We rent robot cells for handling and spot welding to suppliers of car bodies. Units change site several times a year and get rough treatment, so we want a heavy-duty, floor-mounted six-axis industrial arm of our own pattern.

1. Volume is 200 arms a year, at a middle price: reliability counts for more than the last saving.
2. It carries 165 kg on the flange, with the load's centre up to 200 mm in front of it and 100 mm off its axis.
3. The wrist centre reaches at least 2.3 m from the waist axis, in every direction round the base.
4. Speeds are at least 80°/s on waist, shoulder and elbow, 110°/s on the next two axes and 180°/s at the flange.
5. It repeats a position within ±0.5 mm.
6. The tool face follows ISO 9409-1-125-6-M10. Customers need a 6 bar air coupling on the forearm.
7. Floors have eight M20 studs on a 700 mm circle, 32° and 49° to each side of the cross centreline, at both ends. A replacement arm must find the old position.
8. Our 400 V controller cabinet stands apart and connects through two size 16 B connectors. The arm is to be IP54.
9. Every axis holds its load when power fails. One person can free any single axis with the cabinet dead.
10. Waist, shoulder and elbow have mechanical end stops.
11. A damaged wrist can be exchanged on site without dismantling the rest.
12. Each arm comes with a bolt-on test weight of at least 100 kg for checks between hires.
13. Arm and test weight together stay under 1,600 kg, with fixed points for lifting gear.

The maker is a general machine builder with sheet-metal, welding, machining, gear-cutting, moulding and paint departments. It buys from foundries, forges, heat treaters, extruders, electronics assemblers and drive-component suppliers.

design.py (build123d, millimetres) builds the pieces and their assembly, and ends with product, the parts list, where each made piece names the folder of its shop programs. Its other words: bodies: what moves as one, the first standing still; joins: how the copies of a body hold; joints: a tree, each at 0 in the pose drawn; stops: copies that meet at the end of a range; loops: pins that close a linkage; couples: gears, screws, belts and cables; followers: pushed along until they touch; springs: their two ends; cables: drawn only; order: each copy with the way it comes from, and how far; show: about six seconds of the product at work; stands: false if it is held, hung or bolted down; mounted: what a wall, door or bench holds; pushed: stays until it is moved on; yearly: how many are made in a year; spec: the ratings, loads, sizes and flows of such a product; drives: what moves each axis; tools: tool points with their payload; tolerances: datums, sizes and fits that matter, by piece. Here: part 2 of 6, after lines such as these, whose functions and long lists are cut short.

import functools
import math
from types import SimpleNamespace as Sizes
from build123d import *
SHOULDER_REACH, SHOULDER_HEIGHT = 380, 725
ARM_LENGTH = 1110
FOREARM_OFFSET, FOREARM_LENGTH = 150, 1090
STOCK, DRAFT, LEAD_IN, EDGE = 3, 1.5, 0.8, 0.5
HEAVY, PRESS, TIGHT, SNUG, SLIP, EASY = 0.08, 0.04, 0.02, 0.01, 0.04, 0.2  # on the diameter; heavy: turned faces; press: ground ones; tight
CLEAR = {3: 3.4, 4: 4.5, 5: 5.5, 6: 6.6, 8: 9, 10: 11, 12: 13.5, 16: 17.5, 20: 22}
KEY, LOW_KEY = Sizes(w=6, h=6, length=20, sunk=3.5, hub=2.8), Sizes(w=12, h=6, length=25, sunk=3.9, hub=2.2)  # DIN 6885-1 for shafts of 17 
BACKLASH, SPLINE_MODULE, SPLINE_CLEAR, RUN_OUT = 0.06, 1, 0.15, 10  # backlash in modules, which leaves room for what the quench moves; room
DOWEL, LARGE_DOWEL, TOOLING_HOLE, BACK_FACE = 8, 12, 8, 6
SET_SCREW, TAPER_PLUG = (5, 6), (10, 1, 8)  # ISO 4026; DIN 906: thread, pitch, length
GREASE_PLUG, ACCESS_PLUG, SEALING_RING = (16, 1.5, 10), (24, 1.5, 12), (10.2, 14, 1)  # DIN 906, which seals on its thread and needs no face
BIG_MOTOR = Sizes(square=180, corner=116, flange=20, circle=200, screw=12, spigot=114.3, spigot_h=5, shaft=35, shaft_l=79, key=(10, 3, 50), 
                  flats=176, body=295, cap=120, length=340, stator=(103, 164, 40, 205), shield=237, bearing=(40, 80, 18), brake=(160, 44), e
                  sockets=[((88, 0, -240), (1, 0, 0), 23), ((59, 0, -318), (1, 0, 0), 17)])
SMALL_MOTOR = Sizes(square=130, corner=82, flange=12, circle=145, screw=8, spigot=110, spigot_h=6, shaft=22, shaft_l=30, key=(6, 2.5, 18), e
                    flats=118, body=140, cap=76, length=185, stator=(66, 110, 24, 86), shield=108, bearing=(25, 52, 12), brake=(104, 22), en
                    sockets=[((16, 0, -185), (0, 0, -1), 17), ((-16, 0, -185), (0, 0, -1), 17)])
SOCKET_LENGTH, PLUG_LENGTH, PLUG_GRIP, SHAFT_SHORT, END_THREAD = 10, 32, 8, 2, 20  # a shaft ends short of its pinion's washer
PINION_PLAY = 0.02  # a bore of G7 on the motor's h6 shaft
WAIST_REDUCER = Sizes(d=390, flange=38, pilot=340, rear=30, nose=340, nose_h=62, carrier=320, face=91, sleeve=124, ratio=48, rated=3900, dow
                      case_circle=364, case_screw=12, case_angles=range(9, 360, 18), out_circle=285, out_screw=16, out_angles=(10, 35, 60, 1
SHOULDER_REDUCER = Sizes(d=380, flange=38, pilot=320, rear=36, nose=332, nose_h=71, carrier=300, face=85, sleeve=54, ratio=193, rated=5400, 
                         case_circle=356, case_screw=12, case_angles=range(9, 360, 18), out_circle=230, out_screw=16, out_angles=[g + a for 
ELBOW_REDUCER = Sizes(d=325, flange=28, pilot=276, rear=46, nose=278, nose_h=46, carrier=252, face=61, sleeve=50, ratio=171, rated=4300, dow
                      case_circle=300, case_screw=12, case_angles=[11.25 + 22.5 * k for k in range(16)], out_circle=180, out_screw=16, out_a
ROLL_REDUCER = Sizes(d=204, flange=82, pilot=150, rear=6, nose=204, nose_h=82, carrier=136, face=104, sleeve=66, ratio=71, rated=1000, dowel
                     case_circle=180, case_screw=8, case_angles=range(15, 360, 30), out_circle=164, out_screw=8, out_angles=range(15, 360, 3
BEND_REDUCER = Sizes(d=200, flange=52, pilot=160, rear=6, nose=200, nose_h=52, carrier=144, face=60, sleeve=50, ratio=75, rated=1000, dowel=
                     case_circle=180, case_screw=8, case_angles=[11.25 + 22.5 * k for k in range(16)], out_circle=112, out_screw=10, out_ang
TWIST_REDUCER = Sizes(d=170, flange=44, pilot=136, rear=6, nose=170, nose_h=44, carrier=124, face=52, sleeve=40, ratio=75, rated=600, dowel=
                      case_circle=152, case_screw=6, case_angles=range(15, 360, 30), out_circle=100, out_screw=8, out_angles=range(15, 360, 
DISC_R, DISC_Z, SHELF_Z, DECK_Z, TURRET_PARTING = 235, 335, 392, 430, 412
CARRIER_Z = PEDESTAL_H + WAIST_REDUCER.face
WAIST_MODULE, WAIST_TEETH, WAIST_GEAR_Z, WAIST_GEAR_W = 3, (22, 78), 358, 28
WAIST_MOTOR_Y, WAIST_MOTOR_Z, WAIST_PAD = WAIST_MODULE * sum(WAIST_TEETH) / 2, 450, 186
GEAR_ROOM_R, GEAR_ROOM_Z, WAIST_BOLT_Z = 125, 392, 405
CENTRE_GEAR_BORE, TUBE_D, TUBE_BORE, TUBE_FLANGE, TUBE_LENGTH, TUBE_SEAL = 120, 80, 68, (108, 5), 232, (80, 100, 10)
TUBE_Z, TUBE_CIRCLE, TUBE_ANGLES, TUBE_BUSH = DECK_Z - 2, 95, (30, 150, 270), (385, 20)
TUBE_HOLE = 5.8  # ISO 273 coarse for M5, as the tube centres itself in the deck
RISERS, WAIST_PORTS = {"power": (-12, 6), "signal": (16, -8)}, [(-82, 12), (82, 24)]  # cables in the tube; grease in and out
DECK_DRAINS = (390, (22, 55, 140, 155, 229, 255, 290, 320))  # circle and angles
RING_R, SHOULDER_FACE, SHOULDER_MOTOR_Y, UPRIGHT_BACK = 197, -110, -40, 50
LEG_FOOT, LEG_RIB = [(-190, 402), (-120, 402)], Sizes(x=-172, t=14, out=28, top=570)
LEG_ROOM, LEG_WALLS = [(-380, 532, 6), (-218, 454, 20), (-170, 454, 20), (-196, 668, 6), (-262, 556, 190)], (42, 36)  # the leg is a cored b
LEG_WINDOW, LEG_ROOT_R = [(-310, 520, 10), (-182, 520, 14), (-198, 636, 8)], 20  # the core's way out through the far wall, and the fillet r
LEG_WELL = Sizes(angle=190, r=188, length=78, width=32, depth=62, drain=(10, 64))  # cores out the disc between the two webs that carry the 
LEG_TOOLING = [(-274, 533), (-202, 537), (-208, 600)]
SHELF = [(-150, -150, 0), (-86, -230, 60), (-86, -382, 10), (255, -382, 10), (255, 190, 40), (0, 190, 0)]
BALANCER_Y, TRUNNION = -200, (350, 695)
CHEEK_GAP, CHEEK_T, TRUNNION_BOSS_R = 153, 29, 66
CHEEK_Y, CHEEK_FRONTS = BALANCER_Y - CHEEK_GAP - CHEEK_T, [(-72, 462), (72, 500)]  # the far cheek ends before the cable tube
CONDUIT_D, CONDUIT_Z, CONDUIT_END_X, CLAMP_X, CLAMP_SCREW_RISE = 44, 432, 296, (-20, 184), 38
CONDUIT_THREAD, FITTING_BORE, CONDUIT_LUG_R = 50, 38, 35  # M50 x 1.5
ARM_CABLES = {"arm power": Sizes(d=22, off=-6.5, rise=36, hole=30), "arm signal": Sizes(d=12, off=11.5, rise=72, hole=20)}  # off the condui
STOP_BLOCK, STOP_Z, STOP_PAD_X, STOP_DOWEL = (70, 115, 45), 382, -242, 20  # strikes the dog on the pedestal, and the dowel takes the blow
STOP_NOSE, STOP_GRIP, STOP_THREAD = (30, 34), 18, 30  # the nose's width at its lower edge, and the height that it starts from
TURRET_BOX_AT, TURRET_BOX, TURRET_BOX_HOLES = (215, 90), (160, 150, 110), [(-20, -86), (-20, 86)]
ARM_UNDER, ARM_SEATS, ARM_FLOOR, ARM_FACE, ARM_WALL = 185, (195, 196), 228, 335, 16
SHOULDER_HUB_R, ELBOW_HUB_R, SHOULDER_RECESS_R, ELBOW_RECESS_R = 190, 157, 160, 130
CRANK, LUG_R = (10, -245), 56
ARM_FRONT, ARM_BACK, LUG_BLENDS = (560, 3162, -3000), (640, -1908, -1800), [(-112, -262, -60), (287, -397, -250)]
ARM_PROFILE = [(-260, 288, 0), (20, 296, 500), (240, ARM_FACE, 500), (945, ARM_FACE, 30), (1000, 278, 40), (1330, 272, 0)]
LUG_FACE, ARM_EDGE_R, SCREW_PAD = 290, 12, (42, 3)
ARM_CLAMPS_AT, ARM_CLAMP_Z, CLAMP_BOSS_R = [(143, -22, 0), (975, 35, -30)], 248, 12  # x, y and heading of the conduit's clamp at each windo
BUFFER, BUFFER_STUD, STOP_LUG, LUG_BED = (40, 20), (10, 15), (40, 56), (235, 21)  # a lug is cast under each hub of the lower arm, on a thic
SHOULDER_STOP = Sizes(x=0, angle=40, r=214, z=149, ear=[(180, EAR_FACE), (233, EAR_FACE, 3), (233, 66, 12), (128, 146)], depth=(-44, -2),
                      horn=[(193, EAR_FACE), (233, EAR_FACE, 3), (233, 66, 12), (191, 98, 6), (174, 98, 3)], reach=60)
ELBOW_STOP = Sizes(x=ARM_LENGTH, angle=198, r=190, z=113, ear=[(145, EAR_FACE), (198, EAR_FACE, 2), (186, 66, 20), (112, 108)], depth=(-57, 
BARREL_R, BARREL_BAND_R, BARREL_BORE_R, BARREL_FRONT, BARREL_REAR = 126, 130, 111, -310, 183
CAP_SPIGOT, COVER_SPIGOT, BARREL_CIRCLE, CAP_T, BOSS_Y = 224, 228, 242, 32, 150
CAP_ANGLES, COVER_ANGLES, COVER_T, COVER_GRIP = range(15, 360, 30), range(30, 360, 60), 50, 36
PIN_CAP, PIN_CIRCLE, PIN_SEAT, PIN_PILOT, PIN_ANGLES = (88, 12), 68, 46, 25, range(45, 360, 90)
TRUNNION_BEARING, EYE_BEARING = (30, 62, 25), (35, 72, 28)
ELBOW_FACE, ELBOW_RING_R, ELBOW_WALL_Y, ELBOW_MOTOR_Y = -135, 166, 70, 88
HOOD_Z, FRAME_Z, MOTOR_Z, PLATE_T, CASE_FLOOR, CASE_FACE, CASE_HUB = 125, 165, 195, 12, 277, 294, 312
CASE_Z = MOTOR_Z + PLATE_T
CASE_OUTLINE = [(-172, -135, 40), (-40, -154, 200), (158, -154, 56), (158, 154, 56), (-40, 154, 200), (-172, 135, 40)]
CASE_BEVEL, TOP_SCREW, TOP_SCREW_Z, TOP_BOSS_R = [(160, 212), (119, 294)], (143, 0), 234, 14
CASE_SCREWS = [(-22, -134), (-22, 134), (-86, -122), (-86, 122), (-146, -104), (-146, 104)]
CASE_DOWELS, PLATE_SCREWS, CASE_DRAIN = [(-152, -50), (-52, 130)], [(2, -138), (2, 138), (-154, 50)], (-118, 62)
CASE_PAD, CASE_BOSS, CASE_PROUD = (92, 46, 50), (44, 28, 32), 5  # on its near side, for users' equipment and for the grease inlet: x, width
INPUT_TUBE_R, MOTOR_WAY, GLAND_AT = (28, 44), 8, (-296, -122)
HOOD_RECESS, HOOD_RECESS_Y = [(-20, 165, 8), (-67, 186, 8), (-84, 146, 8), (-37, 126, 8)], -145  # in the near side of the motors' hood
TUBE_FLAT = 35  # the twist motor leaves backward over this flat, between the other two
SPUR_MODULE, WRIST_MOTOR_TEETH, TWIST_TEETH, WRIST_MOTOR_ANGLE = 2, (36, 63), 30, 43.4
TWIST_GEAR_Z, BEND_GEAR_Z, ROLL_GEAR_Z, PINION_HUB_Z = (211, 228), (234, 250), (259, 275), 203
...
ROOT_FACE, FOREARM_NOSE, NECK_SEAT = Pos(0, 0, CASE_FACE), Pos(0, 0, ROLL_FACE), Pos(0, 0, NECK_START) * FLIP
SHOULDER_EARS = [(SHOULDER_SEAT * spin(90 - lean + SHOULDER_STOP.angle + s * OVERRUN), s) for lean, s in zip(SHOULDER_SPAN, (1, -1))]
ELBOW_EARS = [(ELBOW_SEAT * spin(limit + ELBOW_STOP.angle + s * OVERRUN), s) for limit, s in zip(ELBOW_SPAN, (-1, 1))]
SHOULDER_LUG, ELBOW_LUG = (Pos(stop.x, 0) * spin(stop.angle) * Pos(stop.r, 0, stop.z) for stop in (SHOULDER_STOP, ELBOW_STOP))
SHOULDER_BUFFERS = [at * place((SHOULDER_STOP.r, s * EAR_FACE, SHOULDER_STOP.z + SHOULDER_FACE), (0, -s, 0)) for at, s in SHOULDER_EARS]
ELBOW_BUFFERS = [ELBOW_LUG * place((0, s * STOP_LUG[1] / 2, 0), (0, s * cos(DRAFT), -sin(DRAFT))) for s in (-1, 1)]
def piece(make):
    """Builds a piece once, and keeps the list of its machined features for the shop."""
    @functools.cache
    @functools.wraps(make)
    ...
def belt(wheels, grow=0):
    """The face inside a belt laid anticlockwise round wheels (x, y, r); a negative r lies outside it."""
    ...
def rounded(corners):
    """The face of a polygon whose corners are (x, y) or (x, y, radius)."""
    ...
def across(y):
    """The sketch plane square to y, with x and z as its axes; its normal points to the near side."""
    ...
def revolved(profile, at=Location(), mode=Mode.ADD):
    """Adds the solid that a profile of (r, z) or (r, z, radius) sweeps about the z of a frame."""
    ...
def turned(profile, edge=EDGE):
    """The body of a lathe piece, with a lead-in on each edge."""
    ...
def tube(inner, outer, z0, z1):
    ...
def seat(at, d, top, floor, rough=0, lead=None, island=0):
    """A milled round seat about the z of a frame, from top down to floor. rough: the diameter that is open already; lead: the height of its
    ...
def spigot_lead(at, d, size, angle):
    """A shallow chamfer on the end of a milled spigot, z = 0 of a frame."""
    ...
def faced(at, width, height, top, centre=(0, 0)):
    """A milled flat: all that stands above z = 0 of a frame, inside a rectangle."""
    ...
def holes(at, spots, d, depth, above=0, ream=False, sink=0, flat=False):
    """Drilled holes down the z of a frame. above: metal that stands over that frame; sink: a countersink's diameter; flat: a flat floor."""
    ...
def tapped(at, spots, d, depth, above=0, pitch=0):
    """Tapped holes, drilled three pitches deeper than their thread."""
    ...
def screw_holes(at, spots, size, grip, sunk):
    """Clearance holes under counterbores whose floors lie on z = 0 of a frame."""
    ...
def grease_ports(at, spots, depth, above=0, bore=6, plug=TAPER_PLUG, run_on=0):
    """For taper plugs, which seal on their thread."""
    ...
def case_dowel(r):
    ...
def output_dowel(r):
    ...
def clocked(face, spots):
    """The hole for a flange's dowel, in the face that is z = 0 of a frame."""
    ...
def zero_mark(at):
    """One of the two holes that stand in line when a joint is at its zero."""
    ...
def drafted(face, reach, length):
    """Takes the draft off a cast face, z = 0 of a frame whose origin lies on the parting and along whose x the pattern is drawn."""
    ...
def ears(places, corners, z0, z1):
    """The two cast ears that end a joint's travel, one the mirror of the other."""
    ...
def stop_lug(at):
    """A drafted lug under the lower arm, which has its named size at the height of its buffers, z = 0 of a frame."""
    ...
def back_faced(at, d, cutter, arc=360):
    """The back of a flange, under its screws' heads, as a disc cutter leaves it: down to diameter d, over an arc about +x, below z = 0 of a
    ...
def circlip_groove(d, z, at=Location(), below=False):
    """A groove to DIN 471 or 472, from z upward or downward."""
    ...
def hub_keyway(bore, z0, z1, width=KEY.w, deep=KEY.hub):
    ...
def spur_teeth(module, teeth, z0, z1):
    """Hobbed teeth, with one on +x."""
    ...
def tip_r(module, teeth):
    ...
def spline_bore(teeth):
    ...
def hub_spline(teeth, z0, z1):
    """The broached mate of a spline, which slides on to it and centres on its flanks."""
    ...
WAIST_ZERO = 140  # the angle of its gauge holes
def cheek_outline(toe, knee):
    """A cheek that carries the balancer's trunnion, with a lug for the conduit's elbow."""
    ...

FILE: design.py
@functools.cache
def turret_casting():
    centre, r = (-SHOULDER_REACH, SHOULDER_HEIGHT), SHOULDER_REDUCER
    with BuildPart() as casting:
        revolved([(0, DISC_Z), (DISC_R - 2, DISC_Z, 5), (DISC_R, TURRET_PARTING), (DISC_R - 1, DECK_Z, 6), (0, DECK_Z)])
        shelf = Plane.XY.offset(TURRET_PARTING) * rounded(SHELF)
        extrude(shelf, DECK_Z - TURRET_PARTING, taper=DRAFT)
        extrude(shelf, SHELF_Z - TURRET_PARTING, taper=DRAFT)
        with BuildSketch(Plane.XY.offset(TURRET_PARTING)) as pad:
            with Locations((0, WAIST_MOTOR_Y)):
                RectangleRounded(WAIST_PAD, WAIST_PAD, 18)
        extrude(amount=WAIST_MOTOR_Z + STOCK - TURRET_PARTING, taper=DRAFT)
        extrude(pad.sketch, SHELF_Z + 6 - TURRET_PARTING, taper=DRAFT)
        with BuildPart(mode=Mode.PRIVATE) as upright:
            outline = belt([(*centre, RING_R), *[(x, z, 0) for x, z in LEG_FOOT]])
            extrude(across(UPRIGHT_BACK) * outline, UPRIGHT_BACK - SHOULDER_FACE - 2)
            fillet(upright.edges().group_by(Axis.Y)[-1].filter_by(lambda e: e.center().Z > DECK_Z), 8)
            with BuildPart(mode=Mode.PRIVATE) as throat:  # the leg's underside runs into the disc's rim
                add(upright.part)
                revolved(tube(0, 2 * DISC_R - 3, SHELF_Z, DECK_Z + 2 * LEG_ROOT_R))
                fillet(throat.edges(Select.NEW).sort_by(Axis.Z)[0], LEG_ROOT_R)
            near, far = SHOULDER_FACE - LEG_ROOT_R, UPRIGHT_BACK + LEG_ROOT_R + 2
            extrude(Plane.XY.offset(DECK_Z) * rounded([(-2 * DISC_R, near), (0, near), (0, far), (-2 * DISC_R, far)]), SHELF_Z - DECK_Z)
            fillet(upright.edges(Select.NEW).filter_by(lambda e: e.center().X > -DISC_R), LEG_ROOT_R)  # and its sides into the deck
            add(throat.part, mode=Mode.INTERSECT)
            revolved(tube(0, 2 * RING_R - 10, -10, STOCK), SHOULDER_SEAT)
            revolved([(0, 5), (r.pilot / 2 - STOCK, 5), (r.pilot / 2 - STOCK, -r.rear - 5, 3), (48, -r.rear - 5), (48, -80), (0, -80)], SHOULDER_SEAT, Mode.SUBTRACT)
            with BuildSketch(across(UPRIGHT_BACK)):  # the motor's well, and the hollow of the leg
                with Locations(centre):
                    Circle(RING_R - 22)
            extrude(amount=UPRIGHT_BACK - SHOULDER_MOTOR_Y - STOCK, taper=DRAFT, mode=Mode.SUBTRACT)
            with BuildPart(mode=Mode.SUBTRACT) as room:
                extrude(across(UPRIGHT_BACK - LEG_WALLS[1]) * rounded(LEG_ROOM), UPRIGHT_BACK - SHOULDER_FACE - 2 - sum(LEG_WALLS))
                fillet(room.edges().filter_by(Axis.Y, reverse=True), 5)
            extrude(across(UPRIGHT_BACK) * rounded(LEG_WINDOW), LEG_WALLS[1] + 6, mode=Mode.SUBTRACT)
            for a in range(0, 360, 90):
                web = rounded([(124, SHOULDER_MOTOR_Y), (RING_R - 14, SHOULDER_MOTOR_Y), (RING_R - 14, UPRIGHT_BACK - 10), (RING_R - 28, UPRIGHT_BACK - 10)])
                extrude(Pos(centre[0], 0, centre[1]) * Rot(0, a, 0) * web, 8, both=True)
            revolved([(0, -20), (24, -20), (22, 0, 2), (0, 0)], EYE_BOLT_SEAT)
            ears(SHOULDER_EARS, SHOULDER_STOP.ear, *SHOULDER_STOP.depth)
            ears(SHOULDER_EARS, SHOULDER_STOP.horn, SHOULDER_STOP.depth[1], SHOULDER_STOP.reach)
        add(upright.part)
        with BuildSketch(Plane.YZ.offset(LEG_RIB.x)):
            add(rounded([(SHOULDER_FACE + 6, DECK_Z - 4), (SHOULDER_FACE - LEG_RIB.out, DECK_Z - 4), (SHOULDER_FACE - LEG_RIB.out / 2, LEG_RIB.top - 20, 20), (SHOULDER_FACE + 6, LEG_RIB.top)]))
        extrude(amount=LEG_RIB.t / 2, both=True)
        for y, front in zip((CHEEK_Y, BALANCER_Y + CHEEK_GAP), CHEEK_FRONTS):
            with BuildPart(mode=Mode.PRIVATE) as cheek:
                extrude(across(y + CHEEK_T) * cheek_outline(*front), CHEEK_T)
                fillet(cheek.edges().filter_by(Axis.Y, reverse=True), 5)
            add(cheek.part)
            fillet(casting.edges(Select.NEW).filter_by(lambda e: e.length > 100 and abs(e.center().Z - DECK_Z) < 0.1), 5)
        # rooms for the waist's gears, and pockets that lighten the disc
        revolved([(0, DISC_Z - 1), (GEAR_ROOM_R + 1, DISC_Z - 1), (GEAR_ROOM_R, GEAR_ROOM_Z, 4), (TUBE_D / 2 - STOCK, GEAR_ROOM_Z), (TUBE_D / 2 - STOCK, DECK_Z + 1), (0, DECK_Z + 1)], mode=Mode.SUBTRACT)
        revolved([(0, -STOCK - 1), (43, -STOCK - 1), (41, WAIST_MOTOR_Z - WAIST_GEAR_Z + 6, 3), (0, WAIST_MOTOR_Z - WAIST_GEAR_Z + 6)], WAIST_MOTOR, Mode.SUBTRACT)
        pocket = Plane.XZ * rounded([(172, DISC_Z - 1), (218, DISC_Z - 1), (215, DECK_Z - 28, 8), (175, DECK_Z - 28, 8)])
        for start, arc in ((112, 50), (220, 18), (244, 52), (302, 58), (6, 62)):
            with BuildPart(mode=Mode.SUBTRACT):
                revolve(spin(start) * pocket, Axis.Z, arc)
                for end, out in ((start, NEAR), (start + arc, FAR)):
                    drafted(spin(end) * place((0, 0, DISC_Z - 1), out, (0, 0, 1)), DECK_Z - DISC_Z, DISC_R)
        with BuildPart(mode=Mode.SUBTRACT) as well:
            with BuildSketch(Plane(WELL_MOUTH)):
                SlotOverall(LEG_WELL.length, LEG_WELL.width, rotation=90)
            extrude(amount=LEG_WELL.depth, taper=DRAFT)
            fillet(well.edges().group_by(Axis.Z)[-1], 12)
        with BuildSketch(Plane(STOP_SEAT)):
            RectangleRounded(STOP_BLOCK[1] + 10, STOP_BLOCK[2] + 10, 8)
        extrude(amount=-STOP_THREAD - 6)
    return casting.part


@piece
def make_turret():
    waist, r, motor = WAIST_REDUCER, SHOULDER_REDUCER, BIG_MOTOR
    with BuildPart() as turret:
        add(turret_casting())
        seat(FLIP, waist.carrier, -DISC_Z, -CARRIER_Z, rough=2 * GEAR_ROOM_R - 4, lead=-DISC_Z)
        deck = Pos(0, 0, DECK_Z)
        tube_seat = Pos(0, 0, TUBE_Z)
        seat(tube_seat, TUBE_FLANGE[0] + 2, DECK_Z - TUBE_Z, 0, rough=TUBE_D - 2 * STOCK - 1)
        seat(tube_seat, TUBE_D + EASY, 0, GEAR_ROOM_Z - TUBE_Z - 1, rough=TUBE_D - 2 * STOCK - 1, lead=0)
        tapped(tube_seat, circle(TUBE_CIRCLE, TUBE_ANGLES), 5, 10)
        grease_ports(deck, WAIST_PORTS, DECK_Z - GEAR_ROOM_Z + 1)
        faced(WAIST_MOTOR * FLIP, WAIST_PAD + 4, WAIST_PAD + 4, STOCK + 0.5)
        seat(SHOULDER_SEAT, 2 * RING_R - 6, STOCK, 0, rough=r.pilot - 10)
        seat(SHOULDER_SEAT, r.pilot, 0, -r.rear - 1, rough=r.pilot - 10, lead=0)
        seat(SHOULDER_MOTOR * FLIP, 2 * motor.corner + 6, STOCK, 0, rough=90)
        for mount in (WAIST_MOTOR * FLIP, SHOULDER_MOTOR * FLIP):
            seat(mount, motor.spigot, 0, -motor.spigot_h - 2, rough=80, lead=0)
            tapped(mount, circle(motor.circle, range(45, 360, 90)), motor.screw, 18)
        for face in CHEEK_FACES:
            seat(face, PIN_CAP[0] + 4, 2, 0)
            seat(face, PIN_SEAT, 0, 1 - CHEEK_T, rough=PIN_PILOT, lead=0)
            tapped(face, circle(PIN_CIRCLE, PIN_ANGLES), 8, 18)
        screw_holes(Pos(0, 0, WAIST_BOLT_Z), circle(waist.out_circle, waist.out_angles), waist.out_screw, WAIST_BOLT_Z - CARRIER_Z, WAIST_MOTOR_Z - WAIST_BOLT_Z)
        tapped(SHOULDER_SEAT, circle(r.case_circle, r.case_angles), r.case_screw, 26)
        clocked(Pos(0, 0, CARRIER_Z) * FLIP, output_dowel(waist))
        clocked(SHOULDER_SEAT, case_dowel(r))
        zero_mark(radial(DISC_R - 1, WAIST_ZERO - 90, DISC_Z + 25))
        zero_mark(SHOULDER_SEAT * radial(RING_R, 180, -20))
        holes(deck, circle(*DECK_DRAINS), TOOLING_HOLE, 30)
        holes(WELL_MOUTH * Pos(0, 0, LEG_WELL.depth) * FLIP, [(0, 0)], *LEG_WELL.drain, above=2)
        tapped(TURRET_BOX_SEAT, TURRET_BOX_HOLES, 8, 16)
        holes(place((0, SHOULDER_FACE, 0), NEAR), LEG_TOOLING, TOOLING_HOLE, LEG_WALLS[0] + 4)
        near = place((0, CHEEK_Y, 0), NEAR)
        tapped(near, [(x, CONDUIT_Z + CLAMP_SCREW_RISE) for x in CLAMP_X], 8, 18)
        tapped(near, [(CONDUIT_END_X, CONDUIT_Z)], CONDUIT_THREAD, CHEEK_T + 3, pitch=1.5)
        for face, c in zip(CHEEK_PASSES, ARM_CABLES.values()):
            holes(face, [(0, 0)], c.hole, CHEEK_T + 1)
        for face in SHOULDER_BUFFERS:
            tapped(face, [(0, 0)], BUFFER_STUD[0], BUFFER_STUD[1] + 3)
        tapped(STOP_SEAT, STOP_SCREWS, 16, STOP_THREAD)
        holes(STOP_SEAT, [(0, 0)], STOP_DOWEL, STOP_DOWEL + 0.5, ream=True)
        tapped(EYE_BOLT_SEAT, [(0, 0)], 16, 31)
        grease_ports(DRAIN_SEAT, [(0, 0)], 34, bore=8, plug=GREASE_PLUG, run_on=3)
    return turret.part


def arm_outline(lug, grow=0):
    hub, ear = [(0, 0, SHOULDER_HUB_R)], [LUG_BLENDS[0], (*CRANK, LUG_R), LUG_BLENDS[1]]
    return belt(hub + ear * lug + [ARM_BACK, (ARM_LENGTH, 0, ELBOW_HUB_R), ARM_FRONT], grow)


def arm_profile(drop=0):
    """The lower arm from its edge: the box stands out beyond both hubs."""
    line = [(x, z - drop, r) for x, z, r in ARM_PROFILE]
    return Plane.XZ * rounded(line + [(line[-1][0], 0), (line[0][0], 0)])

@functools.cache
def lower_arm_casting():
    floor = Plane.XY.offset(ARM_FLOOR)
    with BuildPart() as casting:
        extrude(floor * arm_outline(True), ARM_FACE - ARM_FLOOR + 10, taper=DRAFT)
        extrude(arm_profile(), 400, both=True, mode=Mode.INTERSECT)
        walls = casting.faces().filter_by(lambda f: 0.01 < f.normal_at().Z < 0.1)
        fillet([e for f in walls for e in f.edges() if e.bounding_box().min.Z > ARM_FLOOR + 20], ARM_EDGE_R)
        with BuildPart(mode=Mode.PRIVATE) as under:
            extrude(floor * arm_outline(False), ARM_UNDER - ARM_FLOOR, taper=DRAFT)
            fillet(under.edges().group_by(Axis.Z)[0], 6)
        add(under.part)
        with BuildPart(mode=Mode.PRIVATE) as room:  # the cored hollow
            with BuildSketch(Plane.XY.offset(ARM_UNDER + ARM_WALL)):
                add(arm_outline(False, -ARM_WALL - 1))
                with Locations((ARM_LENGTH / 2 + 10, 0)):
                    Rectangle(ARM_LENGTH - 200, 500, mode=Mode.INTERSECT)
                Circle(SHOULDER_RECESS_R + ARM_WALL + 2, mode=Mode.SUBTRACT)
                with Locations((ARM_LENGTH, 0)):
                    Circle(ELBOW_RECESS_R + ARM_WALL + 2, mode=Mode.SUBTRACT)
            extrude(amount=ARM_FACE - ARM_UNDER)
            extrude(arm_profile(ARM_WALL), 400, both=True, mode=Mode.INTERSECT)
            fillet(room.edges().filter_by(lambda e: e.bounding_box().size.X > 300), 8)
            with Locations((0, 0, ARM_UNDER + ARM_WALL), (ARM_LENGTH, 0, ARM_UNDER + ARM_WALL)):
                Box(2 * LUG_BED[0], 500, 2 * LUG_BED[1], mode=Mode.SUBTRACT)
        add(room.part, mode=Mode.SUBTRACT)
        for x, r, boss, first_rib in ((0, SHOULDER_RECESS_R, 54, 60), (ARM_LENGTH, ELBOW_RECESS_R, 46, 0)):
            hub = Pos(x, 0, ARM_FLOOR + 2)
            revolved([(0, 16), (boss - 14, 16, 2), (boss - 12, 24, 3), (boss - 2, 24, 4), (boss, 0, 5), (r - 3, 0, 10), (r + 2, 120), (0, 120)], hub, Mode.SUBTRACT)
            rib = Plane.XZ * rounded([(boss - 6, -4), (r + 6, -4), (r + 6, 34), (boss - 6, 17)])
            for a in range(first_rib, 360, 120):
                extrude(hub * spin(a) * rib, 7, both=True)
        for x, r in ((0, SHOULDER_REDUCER), (ARM_LENGTH, ELBOW_REDUCER)):  # a curved pad under each of the three groups of screws
            count = len(r.out_angles) // 3
            for first, last in zip(r.out_angles[::count], r.out_angles[count - 1::count]):
                with BuildSketch(Plane((x, 0, ARM_FLOOR + 2))):
                    SlotArc(Edge.make_circle(r.out_circle / 2, start_angle=first, end_angle=last), SCREW_PAD[0])
                extrude(amount=SCREW_PAD[1])
        for x, y, z, width, height, depth in ((110, -22, 276, 150, 66, 110), (ARM_LENGTH - 190, 14, 272, 150, 64, 130)):  # the conduit's ways in and out, in which its clamps hold it clear of the edges
            with BuildSketch(Plane.YZ.offset(x)):
                with Locations((y, z)):
                    RectangleRounded(width, height, 22)
            extrude(amount=depth, mode=Mode.SUBTRACT)
        revolved([(0, -20), (PIN_CAP[0] / 2 + 2, -20), (PIN_CAP[0] / 2 + 1, 9), (0, 9)], Pos(*CRANK, LUG_FACE))
        for clamp, to_wall in zip(ARM_CLAMPS, (22, -2)):
            boss = belt([(x, CLAMP_SCREW_RISE, CLAMP_BOSS_R) for x in sorted((0, to_wall))])
            extrude(clamp * boss, ARM_FLOOR - 8 - ARM_CLAMP_Z, taper=-DRAFT)
        for lug in (SHOULDER_LUG, ELBOW_LUG):
            stop_lug(lug)
            fillet(casting.edges(Select.NEW), 4)
    return casting.part


CRANK_FACE = Pos(*CRANK, LUG_FACE + 6)


@piece
def make_lower_arm():
    with BuildPart() as arm:
        add(lower_arm_casting())
        for x, z, r in zip((0, ARM_LENGTH), ARM_SEATS, (SHOULDER_REDUCER, ELBOW_REDUCER)):
            seat(Pos(x, 0, 0) * FLIP, r.carrier, -ARM_UNDER, -z, lead=-ARM_UNDER, island=30)
            screw_holes(Pos(x, 0, ARM_FLOOR), circle(r.out_circle, r.out_angles), r.out_screw, ARM_FLOOR - z, SCREW_PAD[1] + 3)
            clocked(Pos(x, 0, z) * FLIP, output_dowel(r))
            grease_ports(Pos(x, 0, ARM_FLOOR + 18), [(0, 0)], 62, bore=TOOLING_HOLE, plug=GREASE_PLUG, run_on=3)
        for clamp in ARM_CLAMPS:
            tapped(clamp, [(0, CLAMP_SCREW_RISE)], 8, 18)
        for face in ELBOW_BUFFERS:
            tapped(face, [(0, 0)], BUFFER_STUD[0], BUFFER_STUD[1] + 3)
        seat(CRANK_FACE, PIN_CAP[0] + 6, 8, 0)
        seat(CRANK_FACE, PIN_SEAT, 0, ARM_FLOOR - LUG_FACE - 7, rough=PIN_PILOT, lead=0)
        tapped(CRANK_FACE, circle(PIN_CIRCLE, PIN_ANGLES), 8, 18)
        zero_mark(radial(SHOULDER_HUB_R, 90, ARM_FLOOR - 16))
        zero_mark(Pos(ARM_LENGTH, 0) * radial(ELBOW_HUB_R, -90, ARM_FLOOR - 16))
    return arm.part


BOSS_FACES = [place((0, s * BOSS_Y, 0), (0, s, 0)) for s in (-1, 1)]
BOSS_CORE = (TRUNNION_BEARING[1] - 10, TRUNNION_BEARING[2] + 2)
BARREL_PLUG = place((-BARREL_R - 12, 0, 50), (-1, 0, 0))


@functools.cache
def balancer_barrel_casting():
    front, rear = BARREL_FRONT - STOCK, BARREL_REAR + STOCK
    with BuildPart() as casting:
        for face, d in ((BOSS_FACES[0] * Pos(0, 0, STOCK - 0.5), 96), (BOSS_FACES[1] * Pos(0, 0, STOCK - 0.5), 96), (BARREL_PLUG, 60)):
            revolved([(0, -45), (d / 2 + 3, -45), (d / 2, 0, 3), (0, 0)], face)
        revolved(tube(0, 2 * BARREL_BORE_R + 4, front, rear), mode=Mode.SUBTRACT)
        revolved([(BARREL_BORE_R - 2, front), (BARREL_BAND_R + 2, front), (BARREL_BAND_R + 2, front + 88, 4), (BARREL_R, front + 96, 6), (BARREL_R, rear - 50, 30), (BARREL_BAND_R + 1, rear - 30, 30),
                  (BARREL_BAND_R + 1, rear), (BARREL_BORE_R - 2, rear), (BARREL_BORE_R - 2, rear - 14), (BARREL_BORE_R, rear - 20), (BARREL_BORE_R, front + 20), (BARREL_BORE_R - 2, front + 14)])
        fillet(casting.edges(Select.NEW).filter_by(lambda e: math.hypot(*tuple(e @ 0.5)[:2]) > BARREL_R - 1), 5)
        for face in BOSS_FACES:
            revolved([(0, -BOSS_CORE[1]), (BOSS_CORE[0] / 2, -BOSS_CORE[1], 4), (BOSS_CORE[0] / 2 + 1, STOCK), (0, STOCK)], face, Mode.SUBTRACT)
    return casting.part


BARREL_ENDS = [Pos(0, 0, BARREL_FRONT) * FLIP, Pos(0, 0, BARREL_REAR)]


@piece
def make_balancer_barrel():
    with BuildPart() as barrel:
        add(balancer_barrel_casting())
        for end, spigot, angles in zip(BARREL_ENDS, (CAP_SPIGOT, COVER_SPIGOT), (CAP_ANGLES, COVER_ANGLES)):
            seat(end, 2 * BARREL_BAND_R + 8, STOCK, 0, rough=2 * BARREL_BORE_R - 6)
            seat(end, spigot, 0, -18, rough=2 * BARREL_BORE_R - 6, lead=0)
            tapped(end, circle(BARREL_CIRCLE, angles), 8, 20)
        for face in BOSS_FACES:
            seat(face, 102, STOCK, 0, rough=BOSS_CORE[0] - 4)
            seat(face, TRUNNION_BEARING[1] - TIGHT, 0, -TRUNNION_BEARING[2], rough=BOSS_CORE[0] - 4, lead=0)
        tapped(BARREL_PLUG, [(0, 0)], 16, 32, pitch=1.5)
    return barrel.part


def motor_window():
    """The opening in the elbow's frame that the three wrist motors pass through."""
    (x, y), half, low = WRIST_MOTORS[1], SMALL_MOTOR.square / 2 + 3, WRIST_MOTORS[2][0]
    side = [(low - half, half, 20), (x - half, half, 4), (x - half, y + half, 20), (x + half, y + half, 26), (x + half, 17, 6), (x + half - 11, 5, 3)]
    return rounded([(u, -v, r) for u, v, r in side] + side[::-1])


@functools.cache
def elbow_housing_casting():
    axis, r, box = (-FOREARM_OFFSET, 0), ELBOW_REDUCER, point(ELBOW_BOX_SEAT, 0, 40, 0)
    inner, outer = INPUT_TUBE_R
    with BuildPart() as casting:
        extrude(Plane.XY.offset(MOTOR_Z + STOCK) * rounded(CASE_OUTLINE), HOOD_Z - MOTOR_Z - STOCK, taper=DRAFT)
        step = rounded([(-200, 0), (200, 0), (200, HOOD_Z + 4), (-8, HOOD_Z + 4, 25), (-60, FRAME_Z, 25), (-200, FRAME_Z)])
        extrude(Plane.XZ * step, 200, both=True, mode=Mode.SUBTRACT)
        extrude(across(HOOD_RECESS_Y) * rounded(HOOD_RECESS), 12, taper=-DRAFT, mode=Mode.SUBTRACT)
        extrude(across(-98) * belt([(*axis, ELBOW_RING_R - 6), (-12, 175, 10), (-150, 175, 10)]), 33)
        revolved([(0, STOCK), (ELBOW_RING_R, STOCK), (ELBOW_RING_R, ELBOW_FACE + ELBOW_WALL_Y, 12), (0, ELBOW_FACE + ELBOW_WALL_Y)], ELBOW_SEAT)
        wall = belt([(*axis, 122), (-14, 178, 10), (-156, 178, 10), (-330, 150, -90), (box.X, box.Z, 62), (-372, -130, -24), (*GLAND_AT, CONDUIT_LUG_R)])
        extrude(across(ELBOW_MOTOR_Y - 1) * wall, ELBOW_MOTOR_Y - 1 - ELBOW_WALL_Y)
        revolved([(0, -STOCK), (120, -STOCK), (120, 8), (62, 8), (62, 22), (outer, 36), (outer, 148), (58, 162), (0, 162)], ELBOW_MOTOR)
        extrude(across(ELBOW_WALL_Y + 2) * rounded([(-163, 30), (-145, 30), (-145, 180), (-163, 180)]), 175)
        ears(ELBOW_EARS, ELBOW_STOP.ear, *ELBOW_STOP.depth)
        with Locations((TUBE_FLAT - FOREARM_OFFSET, 0, 0)):
            Box(outer, 2 * ELBOW_WALL_Y, 3 * outer, align=(Align.MIN, Align.CENTER, Align.CENTER), mode=Mode.SUBTRACT)
        extrude(Plane.XY.offset(HOOD_Z - 20) * motor_window(), 120, mode=Mode.SUBTRACT)
        with BuildSketch(Plane.XY.offset(HOOD_Z - 20)):  # room to draw the upper motors out backward
            with Locations(*WRIST_MOTORS[:2]):
                RegularPolygon(SMALL_MOTOR.flats / 2 + MOTOR_WAY, 8, major_radius=False, rotation=22.5)
        extrude(amount=-2 * HOOD_Z, mode=Mode.SUBTRACT)
        revolved([(0, 10), (r.pilot / 2 - STOCK, 10), (r.pilot / 2 - STOCK, -r.rear - 5, 3), (inner, -r.rear - 5), (inner, -208), (44, -214), (44, -230), (0, -230)], ELBOW_SEAT, Mode.SUBTRACT)
    return casting.part


@piece
def make_elbow_housing():
    r, motor, frame = ELBOW_REDUCER, BIG_MOTOR, Pos(0, 0, MOTOR_Z)
    with BuildPart() as housing:
        add(elbow_housing_casting())
        seat(ELBOW_SEAT, 2 * ELBOW_RING_R + 6, 22, 0, rough=r.pilot - 10)
        seat(ELBOW_SEAT, r.pilot, 0, -r.rear - 1, rough=r.pilot - 10, lead=0)
        seat(ELBOW_MOTOR * FLIP, 244, STOCK, 0, rough=84)
        seat(ELBOW_MOTOR * FLIP, motor.spigot, 0, -motor.spigot_h - 2, rough=84, lead=0)
        faced(frame, 350, 320, STOCK + 0.5)
        tapped(ELBOW_SEAT, circle(r.case_circle, r.case_angles), r.case_screw, 26)
        clocked(ELBOW_SEAT, case_dowel(r))
        zero_mark(ELBOW_SEAT * radial(ELBOW_RING_R, -90, -20))
        tapped(ELBOW_MOTOR * FLIP, circle(motor.circle, range(45, 360, 90)), motor.screw, 22)
        tapped(frame, [TOP_SCREW, *CASE_SCREWS], 12, 34)
        holes(frame, CASE_DOWELS, DOWEL, 16, ream=True)
        holes(ELBOW_BOX_SEAT, ELBOW_BOX_HOLES, CLEAR[6], ELBOW_MOTOR_Y - ELBOW_WALL_Y)
        tapped(CONDUIT_SEAT, [(0, 0)], CONDUIT_THREAD, ELBOW_MOTOR_Y - ELBOW_WALL_Y + 2, pitch=1.5)
        grease_ports(ELBOW_DRAIN, [(0, 0)], ELBOW_RING_R - r.pilot / 2 + 8)
    return housing.part


CASE_SIDE = Pos(0, CASE_OUTLINE[2][1] - CASE_PROUD, CASE_Z - STOCK) * Rot(90 - DRAFT, 0, 0)
CASE_PORTS = [CASE_SIDE * Pos(CASE_BOSS[0], CASE_BOSS[2] - CASE_BOSS[1] / 2), Pos(*CASE_DRAIN, CASE_FACE - 2)]


@functools.cache
def gear_case_casting():
    with BuildPart() as casting:
        extrude(Plane.XY.offset(CASE_Z - STOCK) * rounded(CASE_OUTLINE), CASE_FACE - 2 - CASE_Z + STOCK, taper=DRAFT)
        fillet(casting.edges().group_by(Axis.Z)[-1], 5)
        for (x, wide, long), corner in ((CASE_PAD, 8), (CASE_BOSS, 12)):
            pad = rounded([(x - wide / 2 - 1, -1), (x + wide / 2 + 1, -1), (x + wide / 2, long, corner), (x - wide / 2, long, corner)])
            extrude(CASE_SIDE * pad, -CASE_PROUD - 6)
        split(bisect_by=Plane.XY.offset(CASE_Z - STOCK))
        bevel = lambda inward: Plane.XZ * rounded([*[(x - inward, z) for x, z in CASE_BEVEL], (200, CASE_BEVEL[1][1]), (200, CASE_BEVEL[0][1])])
        extrude(bevel(0), 200, both=True, mode=Mode.SUBTRACT)
        revolved([(0, CASE_Z), (TOP_BOSS_R + 0.5, CASE_Z), (TOP_BOSS_R - 0.3, TOP_SCREW_Z + 2, 1), (0, TOP_SCREW_Z + 2)], Pos(*TOP_SCREW))  # a whole seat for the top screw's head
        revolved([(0, CASE_FLOOR), (ROOT_R + 4, CASE_FLOOR), (ROOT_R + 2, CASE_FACE + STOCK), (ROOT_SPIGOT / 2 + STOCK + 1, CASE_FACE + STOCK), (ROOT_SPIGOT / 2 + STOCK, CASE_HUB + STOCK), (0, CASE_HUB + STOCK)])
        room = rounded([(-136, -78, 24), (6, -112, 30), (20, -138, 10), (140, -138, 30), (140, -30, 10), (122, -14, 10), (122, 14, 10), (140, 30, 10), (140, 138, 30), (20, 138, 10), (6, 112, 30), (-136, 78, 24)])
        with BuildPart(mode=Mode.SUBTRACT):
            extrude(Plane.XY.offset(CASE_Z - STOCK) * room, CASE_FLOOR - CASE_Z + STOCK, taper=DRAFT)
            extrude(bevel(13), 200, both=True, mode=Mode.SUBTRACT)
        revolved([(0, CASE_FLOOR - 1), (ROLL_SEAL[1] / 2 - STOCK, CASE_FLOOR - 1), (ROLL_SEAL[1] / 2 - STOCK - 1.5, CASE_HUB + 5), (0, CASE_HUB + 5)], mode=Mode.SUBTRACT)
    return casting.part


@piece
def make_gear_case():
    rear, front = Pos(0, 0, CASE_Z) * FLIP, ROOT_FACE
    with BuildPart() as case:
        add(gear_case_casting())
        faced(rear, 350, 320, STOCK + 0.5)
        seat(FLIP, ROLL_BEARING[1] - TIGHT, -CASE_FLOOR, -ROLL_BEARING_Z - ROLL_BEARING[2], rough=60, lead=-CASE_FLOOR)
        circlip_groove(ROLL_BEARING[1], -ROLL_BEARING_Z, FLIP)
        seat(Pos(0, 0, CASE_HUB), ROOT_SPIGOT + 12, STOCK, 0, rough=60)
        seat(front, 2 * ROOT_R + 10, CASE_HUB - CASE_FACE, 0, island=ROOT_SPIGOT - EASY)
        seat(Pos(0, 0, CASE_HUB), ROLL_SEAL[1], 0, ROLL_BEARING_Z + ROLL_BEARING[2] - CASE_HUB - 1, rough=60, lead=0)
        tapped(front, circle(ROOT_CIRCLE, ROOT_ANGLES), 10, 21)
        screw_holes(Pos(0, 0, CASE_FACE - 15), CASE_SCREWS, 12, CASE_FACE - 15 - CASE_Z, 15)
        screw_holes(Pos(0, 0, TOP_SCREW_Z), [TOP_SCREW], 12, TOP_SCREW_Z - CASE_Z, 34)
        holes(rear, [(x, -y) for x, y in CASE_DOWELS], DOWEL, 16, ream=True)
        holes(rear, [(x, -y) for x, y in CASE_DOWELS], DOWEL - 0.5, CASE_FACE - CASE_Z)
        tapped(rear, [(x, -y) for x, y in PLATE_SCREWS], 8, 16)
        clocked(front, circle(ROOT_CIRCLE, [0]))
        for port in CASE_PORTS:
            grease_ports(port, [(0, 0)], 26)
        faced(SERVICE_SEAT, SERVICE_BLOCK[1] + 24, 130, 8, (0, 20))
        tapped(SERVICE_SEAT, SERVICE_SCREWS, 6, 14)
    return case.part


@functools.cache
def forearm_casting():
    root, nose, (rear, front), hole = CASE_FACE + ROOT_T, ROLL_FACE - NOSE_T, NOSE_WALL, ROLL_SEAL[0] / 2 + STOCK
    with BuildPart() as casting:
        revolved([(FOREARM_BORE_R - 1, CASE_FACE - STOCK), (ROOT_R, CASE_FACE - STOCK), (ROOT_R, root + 2, 2), (FOREARM_R + 12, root + 5, 3), (FOREARM_R, root + 70, 200),
                  (FOREARM_R, nose - 4, 3), (NOSE_R, nose - 2, 2), (NOSE_R, ROLL_FACE + STOCK), (FOREARM_BORE_R, ROLL_FACE + STOCK),
                  (FOREARM_BORE_R, front, 3), (hole, front), (hole, rear), (FOREARM_BORE_R, rear - 3, 6)])
        low, end, t = GUSSET
        with BuildPart(mode=Mode.PRIVATE) as gusset:
            extrude(Plane.XZ * rounded([(6 - FOREARM_R, CASE_FACE + 2), (low, CASE_FACE + 2), (low, root + 4, 14), (6 - FOREARM_R, end + 12)]), t / 2, both=True, taper=DRAFT)
            fillet(gusset.edges().filter_by(lambda e: abs(e.center().Y) > t / 2 - 1 and e.center().X < -FOREARM_R - 10 and e.center().Z > CASE_FACE + 4), 5)
        add(gusset.part)
        fillet(casting.edges(Select.NEW).filter_by(lambda e: e.center().Z > root + 6), 2.5)
        with BuildSketch(across(-FOREARM_R - FOREARM_PAD[2])):
            with Locations((0, FOREARM_PAD_Z)):
                RectangleRounded(*FOREARM_PAD[:2], 8)
        extrude(amount=-FOREARM_PAD[2] - 6, taper=-15)
    return casting.part


NOSE_PORTS = [radial(NOSE_R, a, NOSE_PORT_Z) for a in NOSE_PORT_ANGLES]


@piece
def make_forearm():
    r, root, nose = ROLL_REDUCER, ROOT_FACE * FLIP, FOREARM_NOSE
    with BuildPart() as forearm:
        add(forearm_casting())
        seat(root, 2 * ROOT_R + 4, STOCK, 0, rough=120)
        seat(root, ROOT_SPIGOT, 0, CASE_FACE - CASE_HUB - 2, rough=120, lead=0)
        seat(nose, 2 * NOSE_R + 4, STOCK, 0, rough=120)
        seat(nose, r.pilot, 0, -r.rear - 2, rough=120, lead=0)
        seat(Pos(0, 0, NOSE_WALL[1]), ROLL_SEAL[1], 0, NOSE_SEAL_Z - NOSE_WALL[1], rough=ROLL_SEAL[0] + 2, lead=0)
        back_faced(root * Pos(0, 0, -ROOT_T), ROOT_CIRCLE - 19, 80, 284)
        back_faced(nose * Pos(0, 0, -NOSE_T), r.case_circle - 16, 63)
        holes(root, circle(ROOT_CIRCLE, ROOT_ANGLES), CLEAR[10], ROOT_T + 1)
        holes(nose, circle(r.case_circle, r.case_angles), CLEAR[r.case_screw], NOSE_T + 1)
        clocked(root, circle(ROOT_CIRCLE, [0]))
        clocked(nose, case_dowel(r))
        zero_mark(radial(NOSE_R, 90, NOSE_PORT_Z))
        for port in NOSE_PORTS:
            grease_ports(port, [(0, 0)], NOSE_R - FOREARM_BORE_R + 2)
    return forearm.part


CROSS_BEARINGS = [CROSS_BEARING_Y, CROSS_BEARING_Y + CROSS_BEARING[2] + CROSS_SPACER]
CROSS_SHOULDER = CROSS_BEARINGS[1] + CROSS_BEARING[2]


def cross_bearing_seat(axis):
    """The seat of a cross shaft's two bearings, with a shoulder behind them and a circlip in front."""
    outer = CROSS_BEARING[1]
    seat(axis, HUB_D + 12, HUB_END + STOCK, HUB_END, rough=34)
    seat(axis, outer, HUB_END, CROSS_BEARING_Y, rough=36, lead=HUB_END)
    seat(axis, outer - 4, CROSS_BEARING_Y, CROSS_BEARING_Y - 6, rough=36)
    circlip_groove(outer, CROSS_SHOULDER, axis)


@functools.cache
def wrist_housing_casting():
    with BuildPart() as casting:
        for z, high, wide in NECK_ROWS:
            with BuildSketch(Plane.XY.offset(z)):
                Ellipse(high, wide)
        loft()
        revolved([(0, NECK_START - STOCK), (NECK_FLANGE_R, NECK_START - STOCK), (NECK_FLANGE_R, NECK_START + NECK_FLANGE_T + 2, 2), (NECK_R + 2, NECK_START + NECK_FLANGE_T + 4, 2), (NECK_R - 3, NECK_START + 40), (0, NECK_START + 40)])
        head, flange, shoulder = CROSS_AXES[0], BEND_REDUCER.d / 2, CROSS_BEARING_Y - 5
        revolved([(0, -BEND_FACE - STOCK), (flange, -BEND_FACE - STOCK), (flange, BEND_FLANGE_T - BEND_FACE, 3), (HEAD_R, BEND_FLANGE_T + 4 - BEND_FACE, 4), (HEAD_R, -HEAD_NEAR - 3, 10),
                  (HUB_D / 2 + STOCK, -HEAD_NEAR), (HUB_D / 2 + STOCK, HUB_END + STOCK), (0, HUB_END + STOCK)], head)
        with BuildSketch(Plane.YZ.offset(-NECK_R - 2)):  # the boss of the drain plug; it ends short of the tilting body's swing
            with Locations((-30, -129)):
                SlotOverall(50, 36, rotation=90)
        extrude(amount=50, taper=-DRAFT)
        with BuildSketch(across(BEND_FACE - BEND_FLANGE_T + 5)):  # a web between neck and flange
            with Locations((0, 22 - flange)):
                Ellipse(30, 25)
        extrude(amount=30)
        revolved([(0, -BEND_FACE - 5), (HEAD_R - 13, -BEND_FACE - 5), (HEAD_R - 13, 46, 8), (31, 46), (29, shoulder), (19, shoulder), (19, HUB_END + 5), (0, HUB_END + 5)], head, Mode.SUBTRACT)
        revolved([(0, NECK_START - 5), (NECK_BORE_R - 1, NECK_START - 5), (NECK_BORE_R - 1, NECK_START + 40), (57, NECK_START + 60, 20), (57, -185, 40), (NECK_BORE_R, -130, 40), (NECK_BORE_R, -33), (0, -33)], mode=Mode.SUBTRACT)
    return casting.part


NECK_PLUG, HEAD_PORT = place((2 - NECK_R, -30, -122), (-1, 0, 0)), place((HEAD_R, 20, 0), (1, 0, 0))


@piece
def make_wrist_housing():
    roll, bend, head = ROLL_REDUCER, BEND_REDUCER, CROSS_AXES[0]
    with BuildPart() as housing:
        add(wrist_housing_casting())
        seat(NECK_SEAT, 2 * NECK_FLANGE_R + 4, STOCK, 0, rough=86)
        seat(NECK_SEAT, roll.out_pilot, 0, -5, rough=86, lead=0)
        seat(NECK_SEAT, QUILL_SEAT[0], -5, -5 - QUILL_SEAT[1], rough=86, lead=-5)
        seat(BEND_SEAT, bend.d + 4, STOCK, 0, rough=110)
        seat(BEND_SEAT, bend.pilot, 0, -bend.rear - 1, rough=110, lead=0)
        cross_bearing_seat(head)
        seat(head, HUB_D + 44, HUB_END, HUB_ROOT, island=HUB_D + SNUG)
        spigot_lead(head * Pos(0, 0, HUB_END), HUB_D + SNUG, *HUB_LEAD)
        back_faced(NECK_SEAT * Pos(0, 0, -NECK_FLANGE_T), roll.out_circle - 16, 63)
        holes(NECK_SEAT, circle(roll.out_circle, roll.out_angles), CLEAR[roll.out_screw], NECK_FLANGE_T + 1)
        tapped(BEND_SEAT, circle(bend.case_circle, bend.case_angles), bend.case_screw, 14)
        clocked(NECK_SEAT, output_dowel(roll))
        clocked(BEND_SEAT, case_dowel(bend))
        zero_mark(radial(NECK_FLANGE_R, 90, NECK_START + NECK_FLANGE_T / 2))
        zero_mark(BEND_SEAT * radial(bend.d / 2, -90, -10))
        grease_ports(HEAD_PORT, [(0, 0)], 15)
        holes(NECK_PLUG, [(0, 0)], 22, 0, above=4, flat=True)
        tapped(NECK_PLUG, [(0, 0)], 10, 10, pitch=1)
        holes(NECK_PLUG, [(0, 0)], 6, 38)
    return housing.part


def oval(r):
    return belt([(0, 0, r), (CROSS_SPAN, 0, r)])


CHEEK_FACE, BEAM_FACE = CROSS_AXES[0] * Pos(0, 0, -CHEEK_OUT), place((0, BRACKET_Y, 0), FAR, (0, 0, 1))

@functools.cache
def tilting_body_casting():
    side, r, room, shoulder = CROSS_AXES[0], TWIST_REDUCER, MITRE_ROOM_R, CROSS_BEARING_Y - 5
    with BuildPart() as casting:
        extrude(side * Pos(0, 0, -CHEEK_IN) * oval(CHEEK_R), CHEEK_IN - CHEEK_OUT + STOCK, taper=DRAFT)
        fillet(casting.edges().group_by(Axis.Y)[-1], 5)
        drafted(place((0, CHEEK_IN, 0), FAR), CHEEK_R + 1, CROSS_SPAN + CHEEK_R + 1)
        revolved([(0, -44), (BARREL_6_R, -40, 8), (BARREL_6_R, 70), (0, 70)], CROSS_AXES[2])
        revolved([(0, CROSS_SPAN + 4), (30, CROSS_SPAN + 4), (56, TWIST_FACE - TWIST_FLANGE_T - 9, 20), (r.d / 2, TWIST_FACE - TWIST_FLANGE_T, 4), (r.d / 2, TWIST_FACE + STOCK), (0, TWIST_FACE + STOCK)])
        half = [(BEAM_W / 2, 30), (BEAM_W / 2, 62, 10), (PAD_W / 2, 90, 10), (PAD_W / 2, BRACKET_Y + STOCK)]
        with BuildPart(mode=Mode.PRIVATE) as beam:
            extrude(Plane.XY.offset(BEAM_Z[0]) * rounded(half + [(-x, *rest) for x, *rest in half[::-1]]), BEAM_Z[1] - BEAM_Z[0])
            fillet(beam.edges().filter_by(Axis.Z, reverse=True).filter_by(lambda e: abs(e.center().X) > 1), 6)
            for face in (Pos(0, 0, BEAM_Z[0]) * FLIP, Pos(0, 0, BEAM_Z[1]), place((0, BRACKET_Y + STOCK, 0), FAR)):
                drafted(face, PAD_W / 2 + 1, BEAM_Z[1] + 1)
        add(beam.part)
        revolved([(0, TWIST_FACE + STOCK), (r.d / 2 + 4, TWIST_FACE + STOCK), (r.d / 2 + 4, TWIST_FACE + 40), (0, TWIST_FACE + 40)], mode=Mode.SUBTRACT)
        # the rooms of the spur gears and of the last mitre pair, whose gear goes in through the nose
        extrude(side * Pos(0, 0, -CHEEK_FLOOR) * belt([(0, 0, CHEEK_ROOM_R[0]), (CROSS_SPAN, 0, CHEEK_ROOM_R[1])]), 40, mode=Mode.SUBTRACT)
        revolved([(0, -CHEEK_FLOOR - 1), (HUB_D / 2 + 1, -CHEEK_FLOOR - 1), (HUB_D / 2, HUB_END + STOCK), (0, HUB_END + STOCK)], CROSS_AXES[2])
        rim = HUB_SEAL_Y - SEAL_RIM[1]
        revolved([(0, rim - 1), (HUB_SEAL[1] / 2 + 4, rim + 0.3), (HUB_SEAL[1] / 2 + 10, 4 - CHEEK_IN), (0, 4 - CHEEK_IN)], side)
        revolved(tube(0, SEAL_RIM[0], 50, 90), side, Mode.SUBTRACT)
        revolved([(0, -room - 1), (room, -room - 1, 6), (room, shoulder, 4), (19, shoulder), (19, HUB_END + 5), (0, HUB_END + 5)], CROSS_AXES[2], Mode.SUBTRACT)
        revolved([(0, CROSS_SPAN), (room - 0.5, CROSS_SPAN), (room + 0.5, TWIST_FACE - 10, 3), (r.pilot / 2 - STOCK, TWIST_FACE - 9), (r.pilot / 2 - STOCK, TWIST_FACE + 5), (0, TWIST_FACE + 5)], mode=Mode.SUBTRACT)
    return casting.part


HAND_PORTS = [CROSS_AXES[2] * radial(BARREL_6_R, a, z) for a, z in ((105, -14), (-105, 28))]
ACCESS = place((0, ACCESS_Y, CROSS_SPAN), FAR)


@piece
def make_tilting_body():
    r, side = TWIST_REDUCER, CROSS_AXES[0]
    with BuildPart() as body:
        add(tilting_body_casting())
        faced(CHEEK_FACE, CROSS_SPAN + 2 * CHEEK_R + 4, 2 * CHEEK_R + 4, STOCK + 0.5, (CROSS_SPAN / 2, 0))
        seat(side, HUB_BEARING[1] - TIGHT, -CHEEK_FLOOR, -CHEEK_FLOOR - HUB_BEARING[2], rough=SEAL_RIM[0] - 4, lead=-CHEEK_FLOOR)
        seat(side, HUB_SEAL[1], -CHEEK_FLOOR - HUB_BEARING[2], HUB_SEAL_Y, rough=SEAL_RIM[0] - 4, lead=-CHEEK_FLOOR - HUB_BEARING[2])
        cross_bearing_seat(CROSS_AXES[2])
        seat(CROSS_AXES[1], 16, -CHEEK_FLOOR, -CHEEK_FLOOR - 17, lead=-CHEEK_FLOOR)
        seat(TWIST_SEAT, r.d + 4, STOCK, 0, rough=120)
        seat(TWIST_SEAT, r.pilot, 0, -r.rear - 1, rough=120, lead=0)
        faced(BEAM_FACE, BEAM_Z[1] - BEAM_Z[0] + 8, PAD_W + 6, STOCK + 0.5, (sum(BEAM_Z) / 2, 0))
        tapped(CHEEK_FACE, COVER_SCREWS, 5, 12)
        tapped(TWIST_SEAT, circle(r.case_circle, r.case_angles), r.case_screw, 10)
        clocked(TWIST_SEAT, case_dowel(r))
        zero_mark(TWIST_SEAT * radial(r.d / 2, 180, -6))
        for port in HAND_PORTS:
            tapped(port, [(0, 0)], TAPER_PLUG[0], BARREL_6_R - MITRE_ROOM_R + 3, pitch=TAPER_PLUG[1])
        holes(ACCESS, [(0, 0)], ACCESS_D, 0, above=BRACKET_Y - ACCESS_Y, flat=True)
        tapped(ACCESS, [(0, 0)], ACCESS_PLUG[0], ACCESS_PLUG[2] + 4, pitch=ACCESS_PLUG[1])
        tapped(BEAM_FACE, BRACKET_SCREWS, 12, 22)
        holes(BEAM_FACE, BRACKET_DOWELS, LARGE_DOWEL, 20.5, ream=True)
    return body.part


@functools.cache
def wrist_bracket_casting():
    """x toward the flange, z outward from its joint face."""
    with BuildPart() as casting:
        extrude(Plane.XY.offset(-STOCK) * belt([(0, 0, BRACKET_R), *[(*spot, 17) for spot in BRACKET_SCREWS[1::2]]]), BRACKET_T + STOCK, taper=6)
        fillet(casting.edges().group_by(Axis.Z)[-1], 7)
        revolved([(0, BRACKET_T - 6), (22, BRACKET_T - 6, 2), (26, BRACKET_T + 1), (0, BRACKET_T + 1)], mode=Mode.SUBTRACT)
    return casting.part


BRACKET_HEADS = Pos(0, 0, BRACKET_T - 7)


@piece
def make_wrist_bracket():
    r = BEND_REDUCER
    with BuildPart() as bracket:
        add(wrist_bracket_casting())
        faced(FLIP, 250, 2 * BRACKET_R + 6, STOCK + 0.5, (42, 0))
        seat(FLIP, r.carrier, 0, BRACKET_Y - BEND_FACE - r.face, lead=0)
        holes(FLIP, BRACKET_DOWELS, LARGE_DOWEL + DOWEL_SLIP, 15.5, ream=True)  # blind, so that the dowels can't walk out
        clocked(Pos(0, 0, BEND_FACE + r.face - BRACKET_Y) * FLIP, output_dowel(r))
        zero_mark(radial(BRACKET_R - 1, 90, BRACKET_T / 3))
        screw_holes(BRACKET_HEADS, circle(r.out_circle, r.out_angles), r.out_screw, BRACKET_T - 7, 8)
        screw_holes(BRACKET_HEADS, BRACKET_SCREWS, 12, BRACKET_T - 7, 8)
    return bracket.part


# ================================================================ turned pieces and gears unless they say so
@piece
def make_cable_tube():
    (flange, high), r = TUBE_FLANGE, TUBE_D / 2
    with BuildPart() as part:
        turned([(TUBE_BORE / 2, -TUBE_LENGTH, 1.5), (r, -TUBE_LENGTH, 1.5), (r, 0), (flange / 2, 0), (flange / 2, high), (TUBE_BORE / 2, high, 2)])
        holes(Pos(0, 0, high), circle(TUBE_CIRCLE, TUBE_ANGLES), TUBE_HOLE, high + 1)
    return part.part


def spur_gear(module, teeth, z0, z1, bore, hub=None, key=(KEY.w, KEY.hub), recess=None, spline=0):
    """A hobbed gear with a keyed or splined bore; hub: its diameter and the z of its free end; recess: diameter and floor of a counterbore in the front face."""
    r, tip = bore / 2, tip_r(module, teeth)
    rim = [(tip, z0, 0), (tip, z1, 0)]
    front = [(recess[0] / 2, z1), (recess[0] / 2, recess[1]), (r, recess[1])] if recess and recess[1] < z1 else [(r, z1)]
    if hub is None:
        outline = [(r, z0), *rim, *front]
    elif hub[1] < z0:
        outline = [(r, hub[1]), (hub[0] / 2, hub[1]), (hub[0] / 2, z0), *rim, *front]
    else:
        outline = [(r, z0), *rim, (hub[0] / 2, z1), (hub[0] / 2, hub[1]), (r, hub[1])]
    with BuildPart() as gear:
        turned(outline)
        spur_teeth(module, teeth, z0, z1)
        if spline:
            hub_spline(spline, outline[0][1], outline[-1][1])
        else:
            hub_keyway(bore, outline[0][1], outline[-1][1], *key)
    return gear.part


@piece
def make_centre_gear():
    return spur_gear(WAIST_MODULE, WAIST_TEETH[1], 0, WAIST_GEAR_W, CENTRE_GEAR_BORE - HEAVY, key=(10, 3.3))


def pinion(m, module, teeth, z0, z1, hub):
    """Keyed, and slid on by hand, so that no press loads the motor's bearings; the screw in the shaft's end, set with thread locker, clamps it to the shoulder."""
    return spur_gear(module, teeth, z0, z1, m.shaft + PINION_PLAY, hub, (m.key[0], m.key[1] + 0.3), (m.washer[0] + 1, m.shaft_l + SHAFT_SHORT))


@piece
def make_waist_pinion():
    end = WAIST_MOTOR_Z - WAIST_GEAR_Z + 2
    return pinion(BIG_MOTOR, WAIST_MODULE, WAIST_TEETH[0], end - WAIST_GEAR_W - 4, end, (54, 10))


def wrist_pinion(teeth, z0, z1):
    return pinion(SMALL_MOTOR, SPUR_MODULE, teeth, z0 - MOTOR_Z, z1 - MOTOR_Z, (46, PINION_HUB_Z - MOTOR_Z))


@piece
def make_roll_pinion():
    return wrist_pinion(WRIST_MOTOR_TEETH[0], ROLL_GEAR_Z[0] - 1, ROLL_GEAR_Z[1])


@piece
def make_bend_pinion():
    return wrist_pinion(WRIST_MOTOR_TEETH[0], BEND_GEAR_Z[0] - 1, BEND_GEAR_Z[1] + 1)


@piece
def make_twist_pinion():
    return wrist_pinion(TWIST_TEETH, TWIST_GEAR_Z[0], MOTOR_Z + SMALL_MOTOR.shaft_l + SHAFT_SHORT)


def end_washer(m):
    """Countersunk for ISO 10642."""
    (d, t), hole, head = m.washer, CLEAR[m.end_screw[0]], 2.24 * m.end_screw[0]
    with BuildPart() as washer:
        turned([(hole / 2, 0), (d / 2, 0), (d / 2, t), (head / 2, t), (hole / 2, t - (head - hole) / 2)], 0.2)
    return washer.part


@piece
def make_large_end_washer():
    return end_washer(BIG_MOTOR)


@piece
def make_small_end_washer():
    return end_washer(SMALL_MOTOR)


@piece
def make_mitre_washer():
    (d, t), screw = TWIST_MITRE.washer, TWIST_MITRE.end_screw[0]
    with BuildPart() as washer:
        turned(tube(0, d, 0, t), 0.2)
        holes(Pos(0, 0, t), [(0, 0)], CLEAR[screw], t + 1, sink=round(2.24 * screw, 2))
    return washer.part


SLEEVE_LAND = round(SEAL_SLEEVE - HUB_LEAD[0] * cos(HUB_LEAD[1]) / sin(HUB_LEAD[1]), 1)


@piece
def make_seal_sleeve():
    """The hard, plunge-ground land of the hub seal, whose lip rides up its lead-in."""
    inner, r = (HUB_D - TIGHT) / 2, HUB_SEAL[0] / 2
    with BuildPart() as sleeve:
        turned([(inner, 0), (r, 0), (r, SLEEVE_LAND), (r - HUB_LEAD[0], SEAL_SLEEVE), (inner, SEAL_SLEEVE)])
    return sleeve.part


def wheel(teeth, face, spline, hub=None):
    """Slides on to its shaft's spline by hand, and a circlip keeps it there."""
    return spur_gear(SPUR_MODULE, teeth, 0, face[1] - face[0], spline_bore(spline), hub and (hub, face[1] - face[0] + RUN_OUT), spline=spline)


@piece
def make_roll_wheel():
    return wheel(WRIST_MOTOR_TEETH[1], ROLL_GEAR_Z, ROLL_SPLINE, 63)


@piece
def make_bend_wheel():
    return wheel(WRIST_MOTOR_TEETH[1], BEND_GEAR_Z, BEND_SPLINE, OUTER_NEEDLES[1] - 1.5)


@piece
def make_twist_wheel():
    return wheel(TWIST_TEETH, TWIST_GEAR_Z, TWIST_SPLINE)


CROSS_COLLAR = 32


@piece
def make_cross_gear():
    return spur_gear(CROSS_MODULE, CROSS_TEETH, *CROSS_GEAR_Y, CROSS_END, (CROSS_COLLAR, CROSS_SHOULDER))


IDLER_BEARING_Y, IDLER_SHANK = CROSS_GEAR_Y[0] + 3, (16 + PRESS, -CHEEK_FLOOR - 16)
